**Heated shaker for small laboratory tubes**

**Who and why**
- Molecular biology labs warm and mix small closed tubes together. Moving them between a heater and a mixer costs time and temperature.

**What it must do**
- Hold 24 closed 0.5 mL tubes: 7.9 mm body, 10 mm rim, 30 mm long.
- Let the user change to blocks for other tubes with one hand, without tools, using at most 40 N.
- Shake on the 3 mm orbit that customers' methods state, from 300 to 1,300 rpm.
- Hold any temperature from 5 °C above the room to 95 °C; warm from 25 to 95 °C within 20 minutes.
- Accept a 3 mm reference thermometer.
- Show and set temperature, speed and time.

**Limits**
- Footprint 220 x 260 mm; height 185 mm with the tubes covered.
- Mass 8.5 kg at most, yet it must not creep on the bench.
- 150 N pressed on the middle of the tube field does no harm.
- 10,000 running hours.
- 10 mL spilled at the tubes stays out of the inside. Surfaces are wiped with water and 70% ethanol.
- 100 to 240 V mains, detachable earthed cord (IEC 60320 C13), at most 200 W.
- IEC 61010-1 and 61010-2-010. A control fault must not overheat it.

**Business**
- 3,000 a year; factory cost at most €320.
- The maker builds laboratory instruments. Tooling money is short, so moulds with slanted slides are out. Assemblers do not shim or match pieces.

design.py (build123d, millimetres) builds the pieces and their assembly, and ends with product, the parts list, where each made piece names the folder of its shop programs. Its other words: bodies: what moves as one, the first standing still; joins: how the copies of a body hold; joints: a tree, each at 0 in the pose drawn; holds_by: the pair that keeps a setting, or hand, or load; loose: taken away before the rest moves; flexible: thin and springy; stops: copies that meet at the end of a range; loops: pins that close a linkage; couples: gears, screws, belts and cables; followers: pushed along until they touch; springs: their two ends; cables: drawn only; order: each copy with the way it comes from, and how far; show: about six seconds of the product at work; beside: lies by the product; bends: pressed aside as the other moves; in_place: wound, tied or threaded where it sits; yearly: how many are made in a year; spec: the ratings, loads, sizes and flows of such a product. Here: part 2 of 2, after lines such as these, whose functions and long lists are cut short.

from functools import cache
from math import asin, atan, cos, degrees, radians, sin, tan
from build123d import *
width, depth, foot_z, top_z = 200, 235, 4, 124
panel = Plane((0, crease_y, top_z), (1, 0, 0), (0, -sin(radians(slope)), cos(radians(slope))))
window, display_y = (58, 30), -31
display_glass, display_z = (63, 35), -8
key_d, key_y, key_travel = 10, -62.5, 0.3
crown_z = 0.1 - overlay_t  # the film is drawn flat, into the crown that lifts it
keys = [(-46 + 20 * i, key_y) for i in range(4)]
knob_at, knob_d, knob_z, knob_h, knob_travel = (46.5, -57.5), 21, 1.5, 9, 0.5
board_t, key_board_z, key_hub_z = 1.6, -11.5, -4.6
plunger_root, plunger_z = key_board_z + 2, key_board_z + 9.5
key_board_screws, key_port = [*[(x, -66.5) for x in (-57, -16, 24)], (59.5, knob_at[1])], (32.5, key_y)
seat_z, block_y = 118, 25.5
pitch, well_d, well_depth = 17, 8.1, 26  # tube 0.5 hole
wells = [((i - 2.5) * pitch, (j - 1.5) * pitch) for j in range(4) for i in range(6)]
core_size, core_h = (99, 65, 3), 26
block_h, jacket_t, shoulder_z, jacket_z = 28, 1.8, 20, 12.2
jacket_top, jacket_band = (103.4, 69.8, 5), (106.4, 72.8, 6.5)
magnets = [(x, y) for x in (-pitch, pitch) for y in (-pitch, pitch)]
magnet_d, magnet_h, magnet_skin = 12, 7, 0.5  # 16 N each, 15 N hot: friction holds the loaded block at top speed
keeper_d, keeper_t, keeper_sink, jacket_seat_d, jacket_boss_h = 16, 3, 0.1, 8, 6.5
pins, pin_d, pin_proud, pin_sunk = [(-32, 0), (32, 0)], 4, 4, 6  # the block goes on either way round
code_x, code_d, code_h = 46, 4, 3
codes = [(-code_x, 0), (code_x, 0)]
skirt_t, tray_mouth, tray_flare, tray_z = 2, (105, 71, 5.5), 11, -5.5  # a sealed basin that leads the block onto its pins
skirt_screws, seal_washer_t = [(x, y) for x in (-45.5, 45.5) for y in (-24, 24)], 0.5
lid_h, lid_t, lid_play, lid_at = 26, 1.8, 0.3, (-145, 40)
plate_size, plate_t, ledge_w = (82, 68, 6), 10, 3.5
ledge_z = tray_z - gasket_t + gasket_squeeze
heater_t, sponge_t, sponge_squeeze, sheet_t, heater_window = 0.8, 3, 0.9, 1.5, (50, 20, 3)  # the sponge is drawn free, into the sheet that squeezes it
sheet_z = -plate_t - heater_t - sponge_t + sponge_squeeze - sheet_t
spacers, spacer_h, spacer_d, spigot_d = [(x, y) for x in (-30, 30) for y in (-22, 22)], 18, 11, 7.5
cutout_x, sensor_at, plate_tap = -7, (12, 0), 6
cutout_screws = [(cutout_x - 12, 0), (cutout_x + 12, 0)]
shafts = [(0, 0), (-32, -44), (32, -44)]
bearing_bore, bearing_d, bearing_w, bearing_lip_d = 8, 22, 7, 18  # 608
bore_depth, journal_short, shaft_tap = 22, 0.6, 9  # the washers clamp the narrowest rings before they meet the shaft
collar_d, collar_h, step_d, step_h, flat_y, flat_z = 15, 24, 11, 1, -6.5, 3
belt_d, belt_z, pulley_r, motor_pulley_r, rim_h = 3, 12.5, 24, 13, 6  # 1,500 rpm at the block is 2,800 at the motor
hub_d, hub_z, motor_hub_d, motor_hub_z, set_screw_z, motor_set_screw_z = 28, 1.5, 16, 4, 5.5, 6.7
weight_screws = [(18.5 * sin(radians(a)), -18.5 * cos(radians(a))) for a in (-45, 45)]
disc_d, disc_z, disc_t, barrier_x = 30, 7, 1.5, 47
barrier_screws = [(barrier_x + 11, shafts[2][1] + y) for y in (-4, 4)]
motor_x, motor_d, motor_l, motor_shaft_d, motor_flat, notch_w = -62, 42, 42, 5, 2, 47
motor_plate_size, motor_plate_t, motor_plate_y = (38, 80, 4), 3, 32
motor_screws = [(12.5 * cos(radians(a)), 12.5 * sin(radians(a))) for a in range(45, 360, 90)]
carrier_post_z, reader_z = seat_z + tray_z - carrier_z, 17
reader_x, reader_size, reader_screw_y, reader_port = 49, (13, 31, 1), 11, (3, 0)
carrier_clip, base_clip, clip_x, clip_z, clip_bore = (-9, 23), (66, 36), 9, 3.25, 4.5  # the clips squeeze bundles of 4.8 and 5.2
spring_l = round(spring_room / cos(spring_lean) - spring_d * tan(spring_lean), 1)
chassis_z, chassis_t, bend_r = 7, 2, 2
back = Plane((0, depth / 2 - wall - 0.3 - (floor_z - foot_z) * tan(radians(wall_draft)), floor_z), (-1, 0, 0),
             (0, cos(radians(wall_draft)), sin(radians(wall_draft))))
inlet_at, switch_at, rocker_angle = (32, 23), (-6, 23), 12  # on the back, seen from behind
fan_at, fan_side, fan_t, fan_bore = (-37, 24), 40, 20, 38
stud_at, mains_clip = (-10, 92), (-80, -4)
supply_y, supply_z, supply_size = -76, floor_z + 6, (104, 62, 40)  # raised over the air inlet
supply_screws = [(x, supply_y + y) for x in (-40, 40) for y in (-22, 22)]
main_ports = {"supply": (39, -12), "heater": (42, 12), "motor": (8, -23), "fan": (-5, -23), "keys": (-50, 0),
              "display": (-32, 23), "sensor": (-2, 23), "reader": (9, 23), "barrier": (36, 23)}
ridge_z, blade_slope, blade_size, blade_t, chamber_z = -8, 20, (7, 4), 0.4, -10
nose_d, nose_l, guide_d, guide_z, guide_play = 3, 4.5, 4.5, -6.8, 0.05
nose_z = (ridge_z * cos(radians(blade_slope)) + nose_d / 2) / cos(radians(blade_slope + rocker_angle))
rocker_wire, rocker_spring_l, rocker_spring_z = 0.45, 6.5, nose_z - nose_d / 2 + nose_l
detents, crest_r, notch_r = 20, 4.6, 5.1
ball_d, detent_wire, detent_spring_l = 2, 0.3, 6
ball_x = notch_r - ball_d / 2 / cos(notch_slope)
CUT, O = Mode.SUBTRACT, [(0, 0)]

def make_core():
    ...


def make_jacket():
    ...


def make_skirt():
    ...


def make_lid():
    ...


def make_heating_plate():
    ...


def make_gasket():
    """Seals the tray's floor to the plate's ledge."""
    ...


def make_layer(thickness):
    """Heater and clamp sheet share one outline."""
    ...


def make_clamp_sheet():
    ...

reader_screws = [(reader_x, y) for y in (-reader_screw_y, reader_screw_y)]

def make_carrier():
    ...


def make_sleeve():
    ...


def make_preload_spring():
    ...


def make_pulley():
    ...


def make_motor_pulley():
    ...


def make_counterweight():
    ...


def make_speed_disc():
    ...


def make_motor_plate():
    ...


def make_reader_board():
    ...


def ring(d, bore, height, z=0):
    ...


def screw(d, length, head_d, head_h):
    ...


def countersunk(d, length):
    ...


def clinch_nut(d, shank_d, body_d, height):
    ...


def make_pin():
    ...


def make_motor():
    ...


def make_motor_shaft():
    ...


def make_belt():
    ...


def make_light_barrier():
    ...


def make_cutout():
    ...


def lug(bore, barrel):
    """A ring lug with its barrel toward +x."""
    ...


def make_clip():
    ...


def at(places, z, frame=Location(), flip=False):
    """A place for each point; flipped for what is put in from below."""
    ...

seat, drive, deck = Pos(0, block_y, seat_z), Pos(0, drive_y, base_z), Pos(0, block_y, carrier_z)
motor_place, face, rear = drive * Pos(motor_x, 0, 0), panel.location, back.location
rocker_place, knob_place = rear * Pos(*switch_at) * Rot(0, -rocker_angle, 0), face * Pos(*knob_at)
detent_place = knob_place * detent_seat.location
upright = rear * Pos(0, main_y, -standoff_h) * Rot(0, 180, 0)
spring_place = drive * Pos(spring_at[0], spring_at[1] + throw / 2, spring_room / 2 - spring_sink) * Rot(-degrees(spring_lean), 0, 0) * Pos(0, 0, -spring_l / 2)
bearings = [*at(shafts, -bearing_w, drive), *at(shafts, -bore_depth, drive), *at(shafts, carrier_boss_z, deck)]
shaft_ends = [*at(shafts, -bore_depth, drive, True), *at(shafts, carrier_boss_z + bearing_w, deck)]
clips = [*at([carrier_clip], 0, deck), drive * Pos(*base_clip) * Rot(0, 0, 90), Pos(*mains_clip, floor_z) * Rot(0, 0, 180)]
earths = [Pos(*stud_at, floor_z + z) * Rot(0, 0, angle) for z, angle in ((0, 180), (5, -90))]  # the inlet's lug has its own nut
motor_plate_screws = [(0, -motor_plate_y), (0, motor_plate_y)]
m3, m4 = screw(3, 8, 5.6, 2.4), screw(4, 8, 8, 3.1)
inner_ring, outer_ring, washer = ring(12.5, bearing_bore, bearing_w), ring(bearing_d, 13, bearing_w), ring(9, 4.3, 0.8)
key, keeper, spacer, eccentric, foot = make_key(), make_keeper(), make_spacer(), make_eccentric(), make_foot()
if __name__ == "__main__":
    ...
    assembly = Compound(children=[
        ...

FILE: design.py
        *[place * make_sleeve() for place in at(shafts, bearing_w - bore_depth, drive)],  # Sleeve
        *[place * ring(12, 4.3, 1.6) for place in shaft_ends],  # Shaft washer
        *[place * Pos(0, 0, 1.6) * screw(4, 10, 7.6, 2.2) for place in shaft_ends],  # Shaft screw
        drive * make_pulley(),  # Pulley-1
        drive * Pos(0, flat_y, set_screw_z) * Rot(90, 0, 0) * Pos(0, 0, 6) * ring(4, 0, 6, -6),  # Pulley set screw-1
        drive * Pos(0, 0, belt_z + rim_h / 2) * make_counterweight(),  # Counterweight-1
        *[place * screw(4, 12, 7, 4) for place in at(weight_screws, belt_z - rim_h / 2, drive, True)],  # Counterweight screw
        drive * Pos(*shafts[2]) * make_speed_disc(),  # Speed disc-1
        drive * Pos(barrier_x, shafts[2][1]) * make_light_barrier(),  # Light barrier-1
        *[place * m3 for place in at(barrier_screws, 2, drive)],  # Barrier screw
        motor_place * make_motor_plate(),  # Motor plate-1
        *[place * washer for place in at(motor_plate_screws, motor_plate_t, motor_place)],  # Motor plate washer
        *[place * screw(4, 12, 7, 4) for place in at(motor_plate_screws, motor_plate_t + 0.8, motor_place)],  # Motor plate screw
        motor_place * make_motor(),  # Motor-1
        motor_place * make_motor_shaft(),  # Motor shaft-1
        *[place * m3 for place in at(motor_screws, motor_plate_t, motor_place)],  # Motor screw
        motor_place * make_motor_pulley(),  # Motor pulley-1
        motor_place * Pos(0, -motor_flat, motor_set_screw_z) * Rot(90, 0, 0) * Pos(0, 0, 5) * ring(3, 0, 5, -5),  # Motor set screw-1
        drive * Pos(0, 0, belt_z) * make_belt(),  # Belt-1
        spring_place * make_preload_spring(),  # Preload spring-1
        deck * make_carrier(),  # Carrier-1
        *[place * make_clip() for place in clips],  # Cable clip
        *[place * Pos(0, 0, 2) * m4 for place in clips[:2]],  # Clip screw
        clips[2] * Pos(0, 0, 2) * screw(4, 6, 8, 3.1),  # Mains clip screw-1
        Pos(*mains_clip, chassis_z) * Rot(180, 0, 0) * clinch_nut(4, 5.4, 7.9, 2),  # Mains clip nut-1
        deck * Pos(reader_x, 0, reader_z) * make_reader_board(),  # Reader board-1
        *[place * m3 for place in at(reader_screws, reader_z + board_t, deck)],  # Reader screw
        *[place * spacer for place in at(spacers, 0, deck)],  # Spacer
        seat * make_heating_plate(),  # Heating plate-1
        *[place * countersunk(4, 35) for place in at(spacers, -0.22, seat)],  # Plate screw
        *[place * make_pin() for place in at(pins, 0, seat)],  # Locating pin
        *[place * ring(magnet_d, 0, magnet_h) for place in at(magnets, -magnet_skin - magnet_h, seat)],  # Magnet
        seat * Pos(0, 0, -plate_t - heater_t - sponge_t) * make_layer(heater_t + sponge_t),  # Heater-1
        seat * Pos(0, 0, sheet_z) * make_clamp_sheet(),  # Clamp sheet-1
        seat * Pos(cutout_x, 0, -plate_t) * make_cutout(),  # Thermal cut-out-1
        seat * Pos(*sensor_at, -plate_t) * Rot(180, 0, 0) * lug(3, 4),  # Temperature sensor-1
        *[place * screw(3, 6, 5.6, 2.4) for place in at([*cutout_screws, sensor_at], -plate_t - 1, seat, True)],  # Sensor screw
        seat * Pos(0, 0, ledge_z) * make_gasket(),  # Tray gasket-1
        seat * make_skirt(),  # Skirt-1
        *[place * ring(7, 3.2, seal_washer_t) for place in at(skirt_screws, tray_z + skirt_t, seat)],  # Sealing washer
        *[place * m3 for place in at(skirt_screws, tray_z + skirt_t + seal_washer_t, seat)],  # Skirt screw
        seat * make_core(),  # Block core-1
        seat * make_jacket(),  # Block jacket-1
        *[place * ring(4, 3, 5, -5) for place in at(magnets, core_h - jacket_boss_h, seat, True)],  # Jacket insert
        *[place * keeper for place in at(magnets, keeper_sink, seat)],  # Keeper
        *[place * countersunk(3, 25) for place in at(magnets, keeper_sink + 0.04, seat, True)],  # Keeper screw
        *[place * ring(code_d, 0, code_h) for place in at(codes, keeper_sink, seat)],  # Code magnet
        Pos(*lid_at) * Rot(0, 0, 90) * make_lid(),  # Lid-1
    ])


def many(name, *numbers):
    """Copies by number; one number alone means all up to it."""
    return [f"{name}-{n}" for n in (range(1, numbers[0] + 1) if len(numbers) == 1 else numbers)]


def made(folder, material, finish):
    return {"folder": folder, "material": material, "finish": finish}


def bought(name, material, finish, grams, **more):
    return {"bought": name, "material": material, "finish": finish, "grams": grams, **more}


def threads(places, d, z0, z1, male=False):
    return [{"male": male, "d": d, "pitch": {3: 0.5, 4: 0.7}[d], "from": [x, y, z0], "to": [x, y, z1]} for x, y in places]


def put(copies, way=(0, 0, 1), travel=60):
    return {"put": [copies] if isinstance(copies, str) else copies, "from": way, "travel": travel}


def pairs(copies, others, how):
    """One join for each copy: to one other copy, or to its partner in a list."""
    return [[a, b, how] for a, b in zip(copies, [others] * len(copies) if isinstance(others, str) else others)]


def point(frame, x, y, z=0):
    return [round(v, 2) for v in (frame * Pos(x, y, z)).position]


def wire(d, colour, *route):
    return {"d": d, "finish": f"{colour} rubber", "through": list(route)}


def fixed(place, way):
    return ["frame", list(place), list(way)]


def to_port(name, side, dx=0):
    """The last bend, from the left (-1) or right (1), and the end in a socket on the main board's face."""
    x, y = main_ports[name]
    return [fixed(point(upright, x + dx + 6 * side, y, 19 - dx * side), (-side, 0.5, 0)), fixed(point(upright, x + dx, y, board_t), BEHIND)]


def to_plug(name, dy=0, dz=0):
    """A 24 V wire turns into its socket at the board's right edge; the supply's poles lie side by side, the heater's one over the other."""
    x, y = main_ports[name]
    return [fixed(point(upright, x + 32 - dz, y + dy, 13 + dz), BACK), *[fixed(point(upright, x + dx, y + dy, board_t + 4 + dz), LEFT) for dx in (18, 4)]]


def harness(across, up):
    """One of four leads: from the platform through its clip, round a slack loop, and through the clip on the base."""
    dx, dz = 0.9 * across, 0.9 * up
    (x0, y0, z0), (x1, y1, z1) = point(clips[0], clip_x + dx, 0, clip_z + dz), point(clips[1], clip_x - dx, 0, clip_z + dz)
    return [["platform", [x0, y0, z0], BACK], ["platform", [x0, y0 + 8, z0], BACK], fixed((x0 + 22, y1 + 12, z0 - 9), (1, 0, -0.8)),
            fixed((x1 - 9, y1, z1), RIGHT), fixed((x1 + 6, y1, z1), RIGHT), fixed((x1 + 14 - dz, y1 + 4, z1 + 14), UP)]


def to_supply(pole):
    """Mains runs along the left wall, through its clip, to the supply's terminals."""
    return [fixed((-70, 86, 22 + 3 * pole), LEFT), fixed((-91, 63, 22 + 3 * pole), FRONT),
            fixed(point(clips[2], clip_x + 1.5 * cos(radians(120 * pole)), 0, clip_z + 1.5 * sin(radians(120 * pole))), FRONT), fixed((-88, -40, 22 + 3 * pole), FRONT),
            fixed((-supply_size[0] / 2 - 6, supply_y + 8 * pole, supply_z + 13), RIGHT)]


def inlet_tab(x, y):
    return fixed(point(rear * Pos(*inlet_at), x, y, -26), FRONT)


def switch_tab(side, way):
    return fixed(point(rear * Pos(*switch_at), 3.5 * side, 0, -17), way)


def heated(x, y, z, way):
    return ["platform", point(seat, x, y, z - plate_t), list(way)]


def shaft_body(n):
    return [f"Eccentric-{n}", f"Sleeve-{n}", *many("Inner ring", n, n + 3, n + 6), *many("Shaft washer", n, n + 3), *many("Shaft screw", n, n + 3)]


def bearing(n):
    return [f"Inner ring-{n}", f"Outer ring-{n}"]


UP, DOWN, FRONT, BACK, LEFT, RIGHT = [0, 0, 1], [0, 0, -1], [0, -1, 0], [0, 1, 0], [-1, 0, 0], [1, 0, 0]
OUT, IN, BEHIND, BEFORE = list(panel.z_dir), list(-panel.z_dir), list(back.z_dir), list(-back.z_dir)
MOTOR = "brushless DC motor 24 V 25 W 3000 rpm with Hall sensors and built-in driver, 42 x 42"
ROCKER, TACT = "rocker switch 250 V 6 A, snap-in 19 x 13, 6 N, plunger spring 3.2 N/mm, free length 8.7", "tactile switch 6 x 6 x 9.5, 2.6 N"
ENCODER = "rotary encoder 12 mm, 20 detents of 15 N mm, with push switch 6 N, 6 mm D shaft, detent spring 1.7 N/mm, free length 8.4"

block_grip = point(seat, 0, -jacket_top[1] / 2, block_h - 3)  # across the long faces, above the shoulder
block_pull = [[0, 68], [1, 36], [2, 22], [4, 10.5], [8, 5.5], [30, 4.3]]  # mm, N: four magnets and the weight

product = {
    "name": "Heating thermo shaker with exchangeable tube block",
    "yearly": 3000,
    "pieces": {
        "Lower shell": made("lower_shell", "ABS V0", "#a4a9ad plastic"),
        "Cover": made("cover", "PC-ABS V0", "#f2f2f2 plastic"),
        "Overlay": {**made("overlay", "PET", "clear"), "flexible": True},
        "Overlay backing": made("overlay_backing", "PET", "#adb3b7 plastic"),
        "Knob seal": made("knob_seal", "rubber EPDM", "black rubber"),
        "Label": made("label", "PET", "#f9a800 plastic"),  # yellow, with the sign in black
        "Key": made("key", "ABS", "#f0f3f6 plastic"),
        "Knob": made("knob", "ABS", "#b4b8bb plastic"),
        "Skirt": made("skirt", "PBT-GF30 V0", "#222226 plastic"),
        "Block jacket": made("jacket", "PBT-GF30 V0", "#2a2a2e plastic"),
        "Block core": made("core", "aluminium 6061-T6", "black anodised aluminium"),
        "Keeper": made("keeper", "free-cutting steel 11SMnPb30", "nickel"),
        "Lid": made("lid", "PC", "clear"),
        "Heating plate": made("heating_plate", "aluminium 6061-T6", "anodised aluminium"),
        "Tray gasket": made("gasket", "foam", "#b5533c rubber"),  # closed-cell silicone sponge
        "Clamp sheet": made("clamp_sheet", "galvanised steel DX51D", "zinc steel"),
        "Spacer": made("spacer", "PPS-GF40", "#5a4a32 plastic"),
        "Carrier": made("carrier", "aluminium A380", "aluminium"),
        "Base": made("base", "cast iron", "dark grey paint"),
        "Eccentric": made("eccentric", "steel C45", "steel"),
        "Sleeve": made("sleeve", "free-cutting steel 11SMnPb30", "steel"),
        "Preload spring": made("preload_spring", "spring steel", "steel"),
        "Pulley": made("pulley", "aluminium 6061-T6", "aluminium"),
        "Motor pulley": made("motor_pulley", "aluminium 6061-T6", "aluminium"),
        "Counterweight": made("counterweight", "mild steel S235", "zinc steel"),
        "Speed disc": made("speed_disc", "acetal (POM)", "black plastic"),
        "Motor plate": made("motor_plate", "mild steel S235", "zinc steel"),
        "Chassis": made("chassis", "galvanised steel DX51D", "zinc steel"),
        "Main board": made("main_board", "FR4", "green plastic"),
        "Key board": made("key_board", "FR4", "green plastic"),
        "Reader board": made("reader_board", "FR4", "green plastic"),
        "Display": bought("graphic LCD module 128 x 64, SPI, blue LED backlight, 5 V 0.3 W", "glass", "#141f8c plastic", 35),
        "Key switch": bought(TACT, "PA6", "black plastic", 0.3),
        "Key plunger": bought(TACT, "PA6", "black plastic", 0.1),
        "Encoder": bought(ENCODER, "zinc", "zinc", 4),  # one unit with the next four pieces
        "Encoder shaft": bought(ENCODER, "aluminium", "aluminium", 1),
        "Encoder dome": bought(ENCODER, "stainless spring steel 301", "steel", 0.05, flexible=True),
        "Detent spring": bought(ENCODER, "spring steel", "steel", 0.04),
        "Detent ball": bought(ENCODER, "bearing steel 100Cr6", "steel", 0.03),
        "Mains switch": bought(ROCKER, "PA6", "black plastic", 4),  # one unit with the next four pieces
        "Rocker": bought(ROCKER, "PA6", "black plastic", 1),
        "Rocker spring": bought(ROCKER, "spring steel", "steel", 0.1),
        "Rocker plunger": bought(ROCKER, "PA6", "white plastic", 0.03),
        "Contact blade": bought(ROCKER, "brass", "silver", 0.14),
        "Mains inlet": bought("mains inlet IEC 60320 C14 250 V 10 A with fuse 5 x 20 T3.15 A", "PA6", "black plastic", 18),
        "Power supply": bought("enclosed power supply 100-240 V AC to 24 V DC 200 W", "aluminium", "aluminium", 330,  # 140 W in still air, 200 W in the fan's draught; 130 W are drawn
                               threads=threads([(x, y - supply_y) for x, y in supply_screws], 3, 0, 6)),
        "Supply spacer": bought("self-clinching spacer 3.2 x 8, unthreaded", "steel", "zinc steel", 1),
        "Fan": bought("axial fan 40 x 40 x 20, 24 V 1.5 W, 17 m3/h", "PBT", "black plastic", 28),
        "Motor": bought(MOTOR, "steel", "blackened steel", 280, threads=threads(motor_screws, 3, 0, -6)),
        "Motor shaft": bought(MOTOR, "steel", "steel", 6),
        "Belt": bought("endless round belt 3 x 225, polyurethane", "TPU", "#d9731a rubber", 2),  # a spare is threaded in and butt-welded, with only the cover off
        "Light barrier": bought("slotted optical sensor 5 V with leads", "PC", "black plastic", 3),
        "Heater": bought("etched-foil heater mat 24 V 100 W, 82 x 68, backed with 3 mm silicone sponge", "silicone", "#b5533c rubber",
                         11),  # made to drawing, with no track under the magnets
        "Thermal cut-out": bought("bimetal thermal cut-out 150 C 10 A, normally closed, manual reset", "ceramic", "aluminium", 6),
        "Temperature sensor": bought("PT1000 temperature sensor in an M3 ring lug", "copper", "tin", 1),
        "Magnet": bought("samarium-cobalt disc magnet 12 x 7, north marked, for 250 C", "samarium-cobalt", "nickel",
                         6.6),  # north up in the front pair and down in the rear pair, so that their fields cancel at the Hall sensor
        "Code magnet": bought("samarium-cobalt disc magnet 4 x 3, for 250 C", "samarium-cobalt", "nickel", 0.3),
        "Earth lug": bought("ring terminal M4", "copper", "tin", 1),
        "Earth washer": bought("serrated lock washer DIN 6798 A M4", "steel", "zinc steel", 0.2),
        "Locating pin": bought("taper-nose locating pin 4 x 10, press-fit shank", "stainless steel", "steel", 0.9),
        "Cable clip": bought("P-clip for 4.5 mm cable", "PA6", "white plastic", 1),
        "Foot": bought("rubber foot 20 x 7 with steel washer, for an M4 screw", "rubber", "black rubber", 3),
        "Front post": bought("hexagon spacer M4 x 70, male-female", "steel", "zinc steel", 23, threads=threads(O, 4, 0, 10) + threads(O, 4, 70, 78, True)),
        "Rear post": bought("hexagon spacer M4 x 100, male-female", "steel", "zinc steel", 33, threads=threads(O, 4, 0, 10) + threads(O, 4, 100, 108, True)),
        "Keeper screw": {"bought": "ISO10642 M3x25", "material": "steel", "finish": "nickel"},  # magnetic: its head is part of the keeper's face
        "Plate screw": {"bought": "ISO10642 M4x35", "material": "stainless steel 304", "finish": "steel"},
        "O-ring": {"bought": "ORING 21.5x1.5", "material": "rubber NBR"},
        "Shaft washer": bought("thick washer DIN 7349 M4, 12 x 1.6", "steel", "zinc steel", 1.2),
        **{name: {"bought": standard} for standard, names in {
            "BEARING 608": ["Inner ring", "Outer ring"],
            "INSERT M3x5": ["Jacket insert"],
            "INSERT M4x8": ["Cover insert"],
            "CLINCH M3": ["Inlet nut"],
            "CLINCH M4": ["Foot nut", "Mains clip nut"],
            "STANDOFF M3x6": ["Standoff"],
            "STUD M4x15": ["Earth stud"],
            "ISO4032 M3": ["Fan nut"],
            "ISO4032 M4": ["Earth nut"],
            "NYLON M3": ["Sealing washer"],
            "ISO7089 M4": ["Motor plate washer"],
            "TAPPING 2.2x6.5": ["Display screw"],
            "TAPPING 2.2x9.5": ["Key board screw"],
            "ISO7045 M3x6": ["Main board screw", "Sensor screw"],
            "ISO7045 M3x8": ["Inlet screw", "Barrier screw", "Motor screw", "Reader screw", "Skirt screw"],
            "ISO7045 M3x12": ["Supply screw"],
            "ISO7045 M3x25": ["Fan screw"],
            "ISO7045 M4x6": ["Mains clip screw"],
            "ISO7045 M4x8": ["Post screw", "Clip screw"],
            "ISO7380 M4x8": ["Foot screw"],
            "ISO7380 M4x10": ["Shaft screw"],
            "ISO7380 M5x12": ["Base screw"],
            "ISO4762 M4x12": ["Counterweight screw", "Motor plate screw"],
            "ISO4026 M3x5": ["Motor set screw"],
            "ISO4026 M4x6": ["Pulley set screw"]}.items() for name in names}},
    "bodies": {
        "frame": ["Chassis-1"],
        "rotor": ["Motor shaft-1", "Motor pulley-1", "Motor set screw-1"],
        "crank": [*shaft_body(1), "Pulley-1", "Pulley set screw-1", "Counterweight-1", *many("Counterweight screw", 2)],
        "left idler": shaft_body(2),
        "right idler": [*shaft_body(3), "Speed disc-1"],
        "platform": ["Carrier-1", *many("Outer ring", 7, 8, 9), "Cable clip-1", "Clip screw-1", "Reader board-1", *many("Reader screw", 2),
                     *many("Spacer", 4), "Heating plate-1", *many("Plate screw", 4), *many("Locating pin", 2), *many("Magnet", 4), "Heater-1",
                     "Clamp sheet-1", "Thermal cut-out-1", "Temperature sensor-1", *many("Sensor screw", 3), "Tray gasket-1", "Skirt-1",
                     *many("Sealing washer", 4), *many("Skirt screw", 4)],
        "block": ["Block core-1", "Block jacket-1", *many("Code magnet", 2), *many("Jacket insert", 4), *many("Keeper", 4), *many("Keeper screw", 4)],
        "knob": ["Knob-1", "Encoder shaft-1", "Detent spring-1"],
        "detent ball": ["Detent ball-1"],
        "rocker": ["Rocker-1", "Rocker spring-1"],
        "rocker plunger": ["Rocker plunger-1"],
        **{f"key {n}": [f"Key-{n}", f"Key plunger-{n}"] for n in (1, 2, 3, 4)}},
    "beside": ["Lid-1"],  # in use it snaps onto the block's shoulder; it has no joint
    "joins": [  # the screws of drive, platform and block also have thread locker, which is not listed
        *pairs(["Cover-1", "Display-1", "Overlay-1"], "Overlay backing-1", "glue"), ["Knob seal-1", "Overlay-1", "glue"], ["Label-1", "Cover-1", "glue"],
        *pairs(many("Code magnet", 2), "Block core-1", "glue"), *pairs(many("Magnet", 4), "Heating plate-1", "glue"),  # epoxy for 180 C
        ["Knob-1", "Encoder shaft-1", "press"], ["Speed disc-1", "Eccentric-3", "snap"], ["Mains switch-1", "Chassis-1", "snap"],
        *pairs(many("Key", 4), many("Key plunger", 4), "press"),
        *pairs([*many("Key switch", 4), "Encoder-1"], "Key board-1", "solder"),
        *pairs(many("Cover insert", 4), "Cover-1", "press"),  # set hot
        *pairs(many("Jacket insert", 4), "Block jacket-1", "press"),  # set hot
        *pairs([*many("Foot nut", 4), *many("Inlet nut", 2), *many("Standoff", 4), *many("Supply spacer", 4), "Earth stud-1", "Mains clip nut-1"], "Chassis-1", "press"),
        *pairs(many("Outer ring", 4), "Base-1", "glue"),
        *pairs(many("Outer ring", 7, 8, 9), "Carrier-1", "glue"),
        *pairs(many("Locating pin", 2), "Heating plate-1", "press")],
    "joints": [
        {"name": "motor", "type": "hinge", "on": "frame", "moves": "rotor", "at": point(motor_place, 0, 0), "axis": UP},
        {"name": "orbit", "type": "hinge", "on": "frame", "moves": "crank", "at": point(drive, 0, 0), "axis": UP},
        {"name": "left idler", "type": "hinge", "on": "frame", "moves": "left idler", "at": point(drive, *shafts[1]), "axis": UP},
        {"name": "right idler", "type": "hinge", "on": "frame", "moves": "right idler", "at": point(drive, *shafts[2]), "axis": UP},
        {"name": "post", "type": "hinge", "on": "crank", "moves": "platform", "at": point(bearings[6], 0, 0, bearing_w / 2), "axis": UP},
        {"name": "block", "type": "slide", "on": "platform", "moves": "block", "at": point(seat, 0, 0), "axis": UP, "range": [0, 30], "loose": True},  # held by the magnets
        {"name": "knob", "type": "turn-slide", "on": "frame", "moves": "knob", "at": point(face, *knob_at), "axis": OUT,
         "range": {"slide": [-knob_travel, 0]}, "holds_by": ["Detent ball-1", "Encoder-1"]},
        {"name": "detent ball", "type": "slide", "on": "knob", "moves": "detent ball", "at": point(detent_place, 0, 0, detent_spring_l + ball_d / 2), "axis": RIGHT,
         "range": [round(crest_r - ball_d / 2 - ball_x, 2), 0]},
        {"name": "power", "type": "hinge", "on": "frame", "moves": "rocker", "at": point(rear, *switch_at), "axis": list(back.y_dir),
         "range": [0, 2 * rocker_angle], "holds_by": ["Rocker plunger-1", "Contact blade-1"]},
        {"name": "rocker plunger", "type": "slide", "on": "rocker", "moves": "rocker plunger", "at": point(rocker_place, 0, 0, rocker_spring_z - 1),
         "axis": list(Plane(rocker_place).z_dir), "range": [0, round(ridge_z + nose_d / 2 - nose_z, 2)]},
        *[{"name": f"key {n}", "type": "slide", "on": "frame", "moves": f"key {n}", "at": point(face, *place, plunger_root + 1), "axis": IN,
           "range": [0, key_travel], "holds_by": [f"Key plunger-{n}", f"Key switch-{n}"]} for n, place in enumerate(keys, 1)]],
    "stops": [
        {"joint": "knob.slide", "at": -knob_travel, "between": ["Encoder shaft-1", "Encoder-1"]},
        *[{"joint": "power", "at": end, "between": ["Rocker-1", "Mains switch-1"]} for end in (0, 2 * rocker_angle)],
        *[{"joint": f"key {n}", "at": key_travel, "between": [f"Key plunger-{n}", f"Key switch-{n}"]} for n in (1, 2, 3, 4)]],
    "loops": [{"between": ["platform", idler], "at": point(place, 0, 0, bearing_w / 2), "axis": UP}
              for idler, place in zip(("left idler", "right idler"), bearings[7:])],
    "couples": [{"follows": "orbit", "drive": "motor", "between": ["Pulley-1", "Motor pulley-1"], "belt": "Belt-1"}],
    "springs": [{"copy": "Preload spring-1", "from": ["frame", point(spring_place, 0, 0)], "to": ["platform", point(spring_place, 0, 0, spring_l)]},
                {"copy": "Rocker spring-1", "from": ["rocker plunger", point(rocker_place, 0, 0, rocker_spring_z)],
                 "to": ["rocker", point(rocker_place, 0, 0, rocker_spring_z + rocker_spring_l)]},
                {"copy": "Detent spring-1", "from": ["knob", point(detent_place, 0, 0)], "to": ["detent ball", point(detent_place, 0, 0, detent_spring_l)]}],
    "followers": [{"joint": "rocker plunger", "between": ["Rocker plunger-1", "Contact blade-1"], "toward": -1},
                  {"joint": "detent ball", "between": ["Detent ball-1", "Encoder-1"], "toward": 1}],
    "bends": [*[["Overlay-1", key] for key in many("Key", 4)], ["Encoder dome-1", "Encoder shaft-1"]],

    "cables": [  # each signal lead, and the motor's, has several cores and is drawn as one, without its plugs
        wire(2.4, "brown", inlet_tab(-7, 3), switch_tab(1, BACK)),
        wire(2.4, "brown", switch_tab(-1, FRONT), fixed((-10, 84, 22), (-1, 0, 0)), *to_supply(1)),
        wire(2.4, "blue", inlet_tab(7, 3), *to_supply(0)),
        wire(2.4, "green", inlet_tab(0, 7), fixed((-32, 83, 30), DOWN), fixed(point(earths[0], 12, 0, 2), (1, 0, 0))),
        wire(2.4, "green", fixed(point(earths[1], 12, 0, 2), FRONT), fixed((-20, 75, 17), LEFT), fixed((-48, 80, 18), (-1, 0.4, 0)), *to_supply(-1)),
        *[wire(2.4, colour, fixed((supply_size[0] / 2 + 6, supply_y + 2 * dy, supply_z + 13), RIGHT), fixed((78 - dy, -58, 48), (0.3, 0.6, 1)),
               fixed((88, -20, 64 + dy), BACK), fixed((88, 60, 70 + dy), BACK), *to_plug("supply", dy)) for colour, dy in (("red", 2), ("black", -2))],
        wire(2, "red", heated(cutout_x, 9.5, -11.4, BACK), *harness(-1, 1), *to_plug("heater", dz=-1)),
        wire(2, "red", heated(cutout_x, -9.5, -11.4, FRONT), heated(-18, -11, -9, (-1, 0.5, 0)), heated(-heater_window[0] / 2, 7, -heater_t / 2, (-1, 0, 0.3))),
        wire(2, "black", heated(heater_window[0] / 2, 7, -heater_t / 2, (-1, 0, -0.5)), heated(12, 8, -10, (-1, 0.5, -0.3)), *harness(-1, -1), *to_plug("heater", dz=3)),
        wire(2, "white", heated(sensor_at[0] + 11, 0, -2, (0.3, 0, -1)), heated(14, 5, -12, (-1, 0.5, 0)), *harness(1, 1),
             fixed((55, 79, 104), LEFT), *to_port("sensor", 1)),
        wire(2, "grey", ["platform", point(deck, reader_x + reader_port[0], 0, reader_z), DOWN], heated(30, 4, -15, LEFT), *harness(1, -1),
             fixed((55, 79, 106.5), LEFT), *to_port("reader", 1)),
        wire(4, "black", fixed(point(motor_place, motor_d / 2, 0, 7 - motor_l), RIGHT), fixed((10, 52, 18), (0.6, 1, 0)), fixed((22, 74, 42), UP), *to_port("motor", 1)),
        *[wire(1.2, colour, fixed(point(rear * Pos(*fan_at), fan_side / 2, 11, dx - 16), LEFT), *to_port("fan", 1, dx)) for colour, dx in (("red", 1.25), ("black", -1.25))],
        wire(2.5, "grey", fixed(point(drive, barrier_x + 6, shafts[2][1], 9), RIGHT), fixed((72, -5, 85), (0, 1, 1)), fixed((70, 55, 111), BACK), *to_port("barrier", 1)),
        wire(4, "grey", fixed(point(face, *key_port, key_board_z - board_t), IN), fixed((15, -76, 70), LEFT), fixed((-55, -58, 82), (-1, 0.6, 0.4)),
             fixed((-78, -20, 96), BACK), fixed((-78, 50, 92), BACK), *to_port("keys", -1)),
        wire(4, "grey", fixed(point(face, 0, display_y + 12, display_z - 6), IN), fixed((-15, -54, 100), LEFT), fixed((-70, -20, 108), BACK),
             fixed((-70, 50, 108), BACK), *to_port("display", -1))],
    "order": [
        put("Chassis-1"), put(many("Foot nut", 4)), put([*many("Supply spacer", 4), "Earth stud-1", "Mains clip nut-1"], DOWN),
        put(many("Inlet nut", 2), BEFORE, 20), put(many("Standoff", 4), BEHIND),
        put(many("Foot", 4), DOWN), put(many("Foot screw", 4), DOWN), put("Cable clip-3"), put("Mains clip screw-1"),
        *[put(f"Earth {name}-{n}") for n in (1, 2) for name in ("lug", "washer", "nut")],
        put(["Main board-1", "Fan-1"], BEFORE, 30), put(many("Main board screw", 4), BEFORE), put(many("Fan screw", 2), BEHIND), put(many("Fan nut", 2), BEFORE),
        put("Power supply-1"), put(many("Supply screw", 4), DOWN),
        *[{"group": f"shaft {n}", "steps": [put(f"Eccentric-{n}"), put(bearing(n), DOWN), put(f"Sleeve-{n}", DOWN), put(bearing(n + 3), DOWN),
                                            put(f"Shaft washer-{n}", DOWN), put(f"Shaft screw-{n}", DOWN)]} for n in (1, 2, 3)],
        {"group": "motor", "steps": [put("Motor plate-1"), put(["Motor-1", "Motor shaft-1"], DOWN), put(many("Motor screw", 4)), put("Motor pulley-1"),
                                     put("Motor set screw-1", FRONT)]},
        {"group": "pulley", "steps": [put("Pulley-1"), put("Counterweight-1"), put(many("Counterweight screw", 2), DOWN)]},
        {"group": "carrier", "steps": [put("Carrier-1"), *[put(bearing(n), DOWN) for n in (7, 8, 9)]]},
        {"group": "heater", "steps": [put("Heating plate-1"), put(many("Locating pin", 2)), put(many("Magnet", 4), DOWN),
                                      put(["Thermal cut-out-1", "Temperature sensor-1"], DOWN), put(many("Sensor screw", 3), DOWN)]},
        {"group": "drive", "steps": [
            put("Base-1"), put(many("O-ring", 2)), put("@shaft 1"), put("@shaft 2"), put("@shaft 3"), put("@pulley"), put("Pulley set screw-1", FRONT, 20),
            put("Speed disc-1"), put("Light barrier-1", [1, 0, 0]), put(many("Barrier screw", 2)),
            put("@motor", travel=80), put(many("Motor plate washer", 2)), put(many("Motor plate screw", 2)),
            {"put": ["Belt-1"], "in_place": "wound"},  # the endless belt is stretched over counterweight and pulleys
            put("Preload spring-1"), put("@carrier"), put(many("Shaft washer", 4, 5, 6)), put(many("Shaft screw", 4, 5, 6)),  # a clamp holds the carrier down meanwhile
            put(many("Cable clip", 2)), put(many("Clip screw", 2)),
            put("Reader board-1"), put(many("Reader screw", 2)), put(many("Spacer", 4)), put("Clamp sheet-1"), put("Heater-1"),
            put("@heater"), put(many("Plate screw", 4)), put("Tray gasket-1")]},
        put("@drive"), put(many("Base screw", 4), DOWN),
        put("Mains inlet-1", BEHIND), put(many("Inlet screw", 2), BEHIND),
        put(["Mains switch-1", "Rocker-1", "Rocker spring-1", "Rocker plunger-1", "Contact blade-1"], BEHIND), put("Lower shell-1", travel=140),
        {"group": "keys", "steps": [put("Key board-1"), *[put([f"Key switch-{n}", f"Key plunger-{n}"], OUT) for n in (1, 2, 3, 4)],
                                    put(["Encoder-1", "Encoder shaft-1", "Encoder dome-1", "Detent spring-1", "Detent ball-1"], OUT), put(many("Key", 4), OUT)]},
        {"group": "cover", "steps": [put("Cover-1"), put(many("Cover insert", 4), DOWN), put("Display-1", IN), put(many("Display screw", 4), IN),
                                     put("@keys", IN), put(many("Key board screw", 4), IN), put("Overlay backing-1", OUT), put("Overlay-1", OUT),
                                     put("Knob seal-1", OUT), put("Knob-1", OUT), put("Label-1"),
                                     put([*many("Front post", 2), *many("Rear post", 2)], DOWN)]},
        put("@cover", travel=140), put(many("Post screw", 4), DOWN), put("Skirt-1"), put(many("Sealing washer", 4)), put(many("Skirt screw", 4)),
        {"group": "block", "steps": [put("Block jacket-1"), put(many("Jacket insert", 4), DOWN), put("Block core-1", DOWN),
                                     put([*many("Keeper", 4), *many("Code magnet", 2)], DOWN), put(many("Keeper screw", 4), DOWN)]},
        put("@block"), put("Lid-1")],
    "show": [{"move": {"block": 30}, "seconds": 0.7}, {"move": {"block": 0}, "seconds": 0.7}, {"move": {"power": 2 * rocker_angle}, "seconds": 0.3},
             {"light": True, "seconds": 0.3}, {"move": {"key 4": key_travel}, "seconds": 0.2}, {"move": {"key 4": 0}, "seconds": 0.2},
             {"move": {"knob.turn": -180}, "seconds": 0.6}, {"move": {"knob.slide": -knob_travel}, "seconds": 0.2}, {"move": {"knob.slide": 0}, "seconds": 0.2},
             {"move": {"motor": 5760}, "seconds": 3, "steady": True}],
    "spec": {
        "size": [width, depth, seat_z + block_h], "grams": 7300, "volts": 230, "watts": 200, "rpm": 1500, "range_c": [10, 100],
        "hot": {"Heater-1": 150, "Heating plate-1": 110}, "mates": [["Block core-1", "tube 0.5 hole"]], "meets": ["water", "ethanol"],
        "work": [{"drive": "motor", "by": "motor", "out": "orbit", "newtons": 40, "rated": 80}],
        "loads": [{"on": "Block core-1", "newtons": 17, "way": [1, 0, 0]}, {"on": "Block jacket-1", "newtons": 200, "way": DOWN},
                  {"on": "Heating plate-1", "newtons": 100, "way": BACK}, {"on": "Heating plate-1", "newtons": 70, "way": UP}],
        "acts": [
            {"act": "switch on", "joint": "power", "from": 0, "to": 2 * rocker_angle, "grip": "Rocker-1", "hold": "Lower shell-1",
             "at": point(rocker_place, 6, 0, 4.3), "by": ["Rocker spring-1", ["Rocker plunger-1", "Contact blade-1"], "grease"],
             "curve": [[0, 0], [0.5, 5.7], [7.5, 4.7], [12, 0.8], [16.5, -2.5], [23.5, -3.2], [24, 0]], "source": "worked"},
            {"act": "fit block", "joint": "block", "from": 30, "to": 0, "grip": "Block jacket-1", "at": block_grip,
             "hold": "Cover-1", "by": many("Magnet", 4), "curve": [[z, -force] for z, force in block_pull[::-1]], "source": "worked"},
            {"act": "tube into hole", "mate": "tube 0.5", "grip": "Block core-1", "at": point(seat, *wells[0], block_h), "hold": "Cover-1",
             "by": ["weight of the tube"], "curve": [[0, 0], [well_depth - 1, 0.1], [well_depth, 1]], "source": "usual"},
            {"act": "press lid on", "mate": "lid", "grip": "Lid-1", "at": [*lid_at, lid_h], "hold": "Cover-1", "by": [["Lid-1", "Block jacket-1"]],
             "curve": [[0, 0], [1, 9], [2, 4], [5, 5], [6, 3], [block_h - shoulder_z, 10]], "source": "worked"},
            {"act": "key press", "joint": "key 2", "from": 0, "to": key_travel, "grip": "Key-2", "at": point(face, *keys[1], crown_z), "hold": "Cover-1",
             "by": ["bought snap dome", "stretch of the film"], "curve": [[0, 0.3], [0.15, 3], [0.25, 2.5], [key_travel, 4]], "source": "usual"},
            {"act": "knob detent", "joint": "knob.turn", "from": 0, "to": -36, "grip": "Knob-1", "at": point(face, knob_at[0] + knob_d / 2 - 0.3, knob_at[1], 6),
             "hold": "Cover-1", "by": ["Detent spring-1", ["Detent ball-1", "Encoder-1"], "grease"],
             "curve": [[0, 3], *[[-start - angle, torque] for start in (0, 18) for angle, torque in ((1, 19), (9, 4.5), (17, -6), (18, 3))]], "source": "worked"},
            {"act": "push knob to start or stop", "joint": "knob.slide", "from": 0, "to": -knob_travel, "grip": "Knob-1",
             "at": point(face, *knob_at, knob_z + knob_h - 0.2), "hold": "Cover-1", "by": ["Encoder dome-1", "bought snap dome"],
             "curve": [[0, 3.6], [-0.05, 5.6], [-0.12, 6.4], [-0.25, 4.9], [-0.4, 2.3], [-knob_travel, 4.5]], "source": "worked"},
            {"act": "pull lid off", "mate": "lid", "grip": "Lid-1", "at": [lid_at[0] + jacket_top[1] / 2 + lid_play + lid_t, lid_at[1], lid_h / 2], "hold": "Block jacket-1",
             "by": [["Lid-1", "Block jacket-1"]], "curve": [[0, 3], [0.7, 10], [2, 5], [6, 4], [7, 0.5]], "source": "worked"},
            {"act": "tube from hole", "mate": "tube 0.5", "grip": "Block core-1", "at": point(seat, *wells[0], block_h), "hold": "Cover-1",
             "by": ["weight of the tube"], "curve": [[0, 0.5], [1, 0.1], [well_depth, 0]], "source": "usual"},
            {"act": "pull block off", "joint": "block", "from": 0, "to": 30, "grip": "Block jacket-1", "at": block_grip,
             "hold": "Cover-1", "by": many("Magnet", 4), "curve": block_pull, "source": "worked"}]},
}
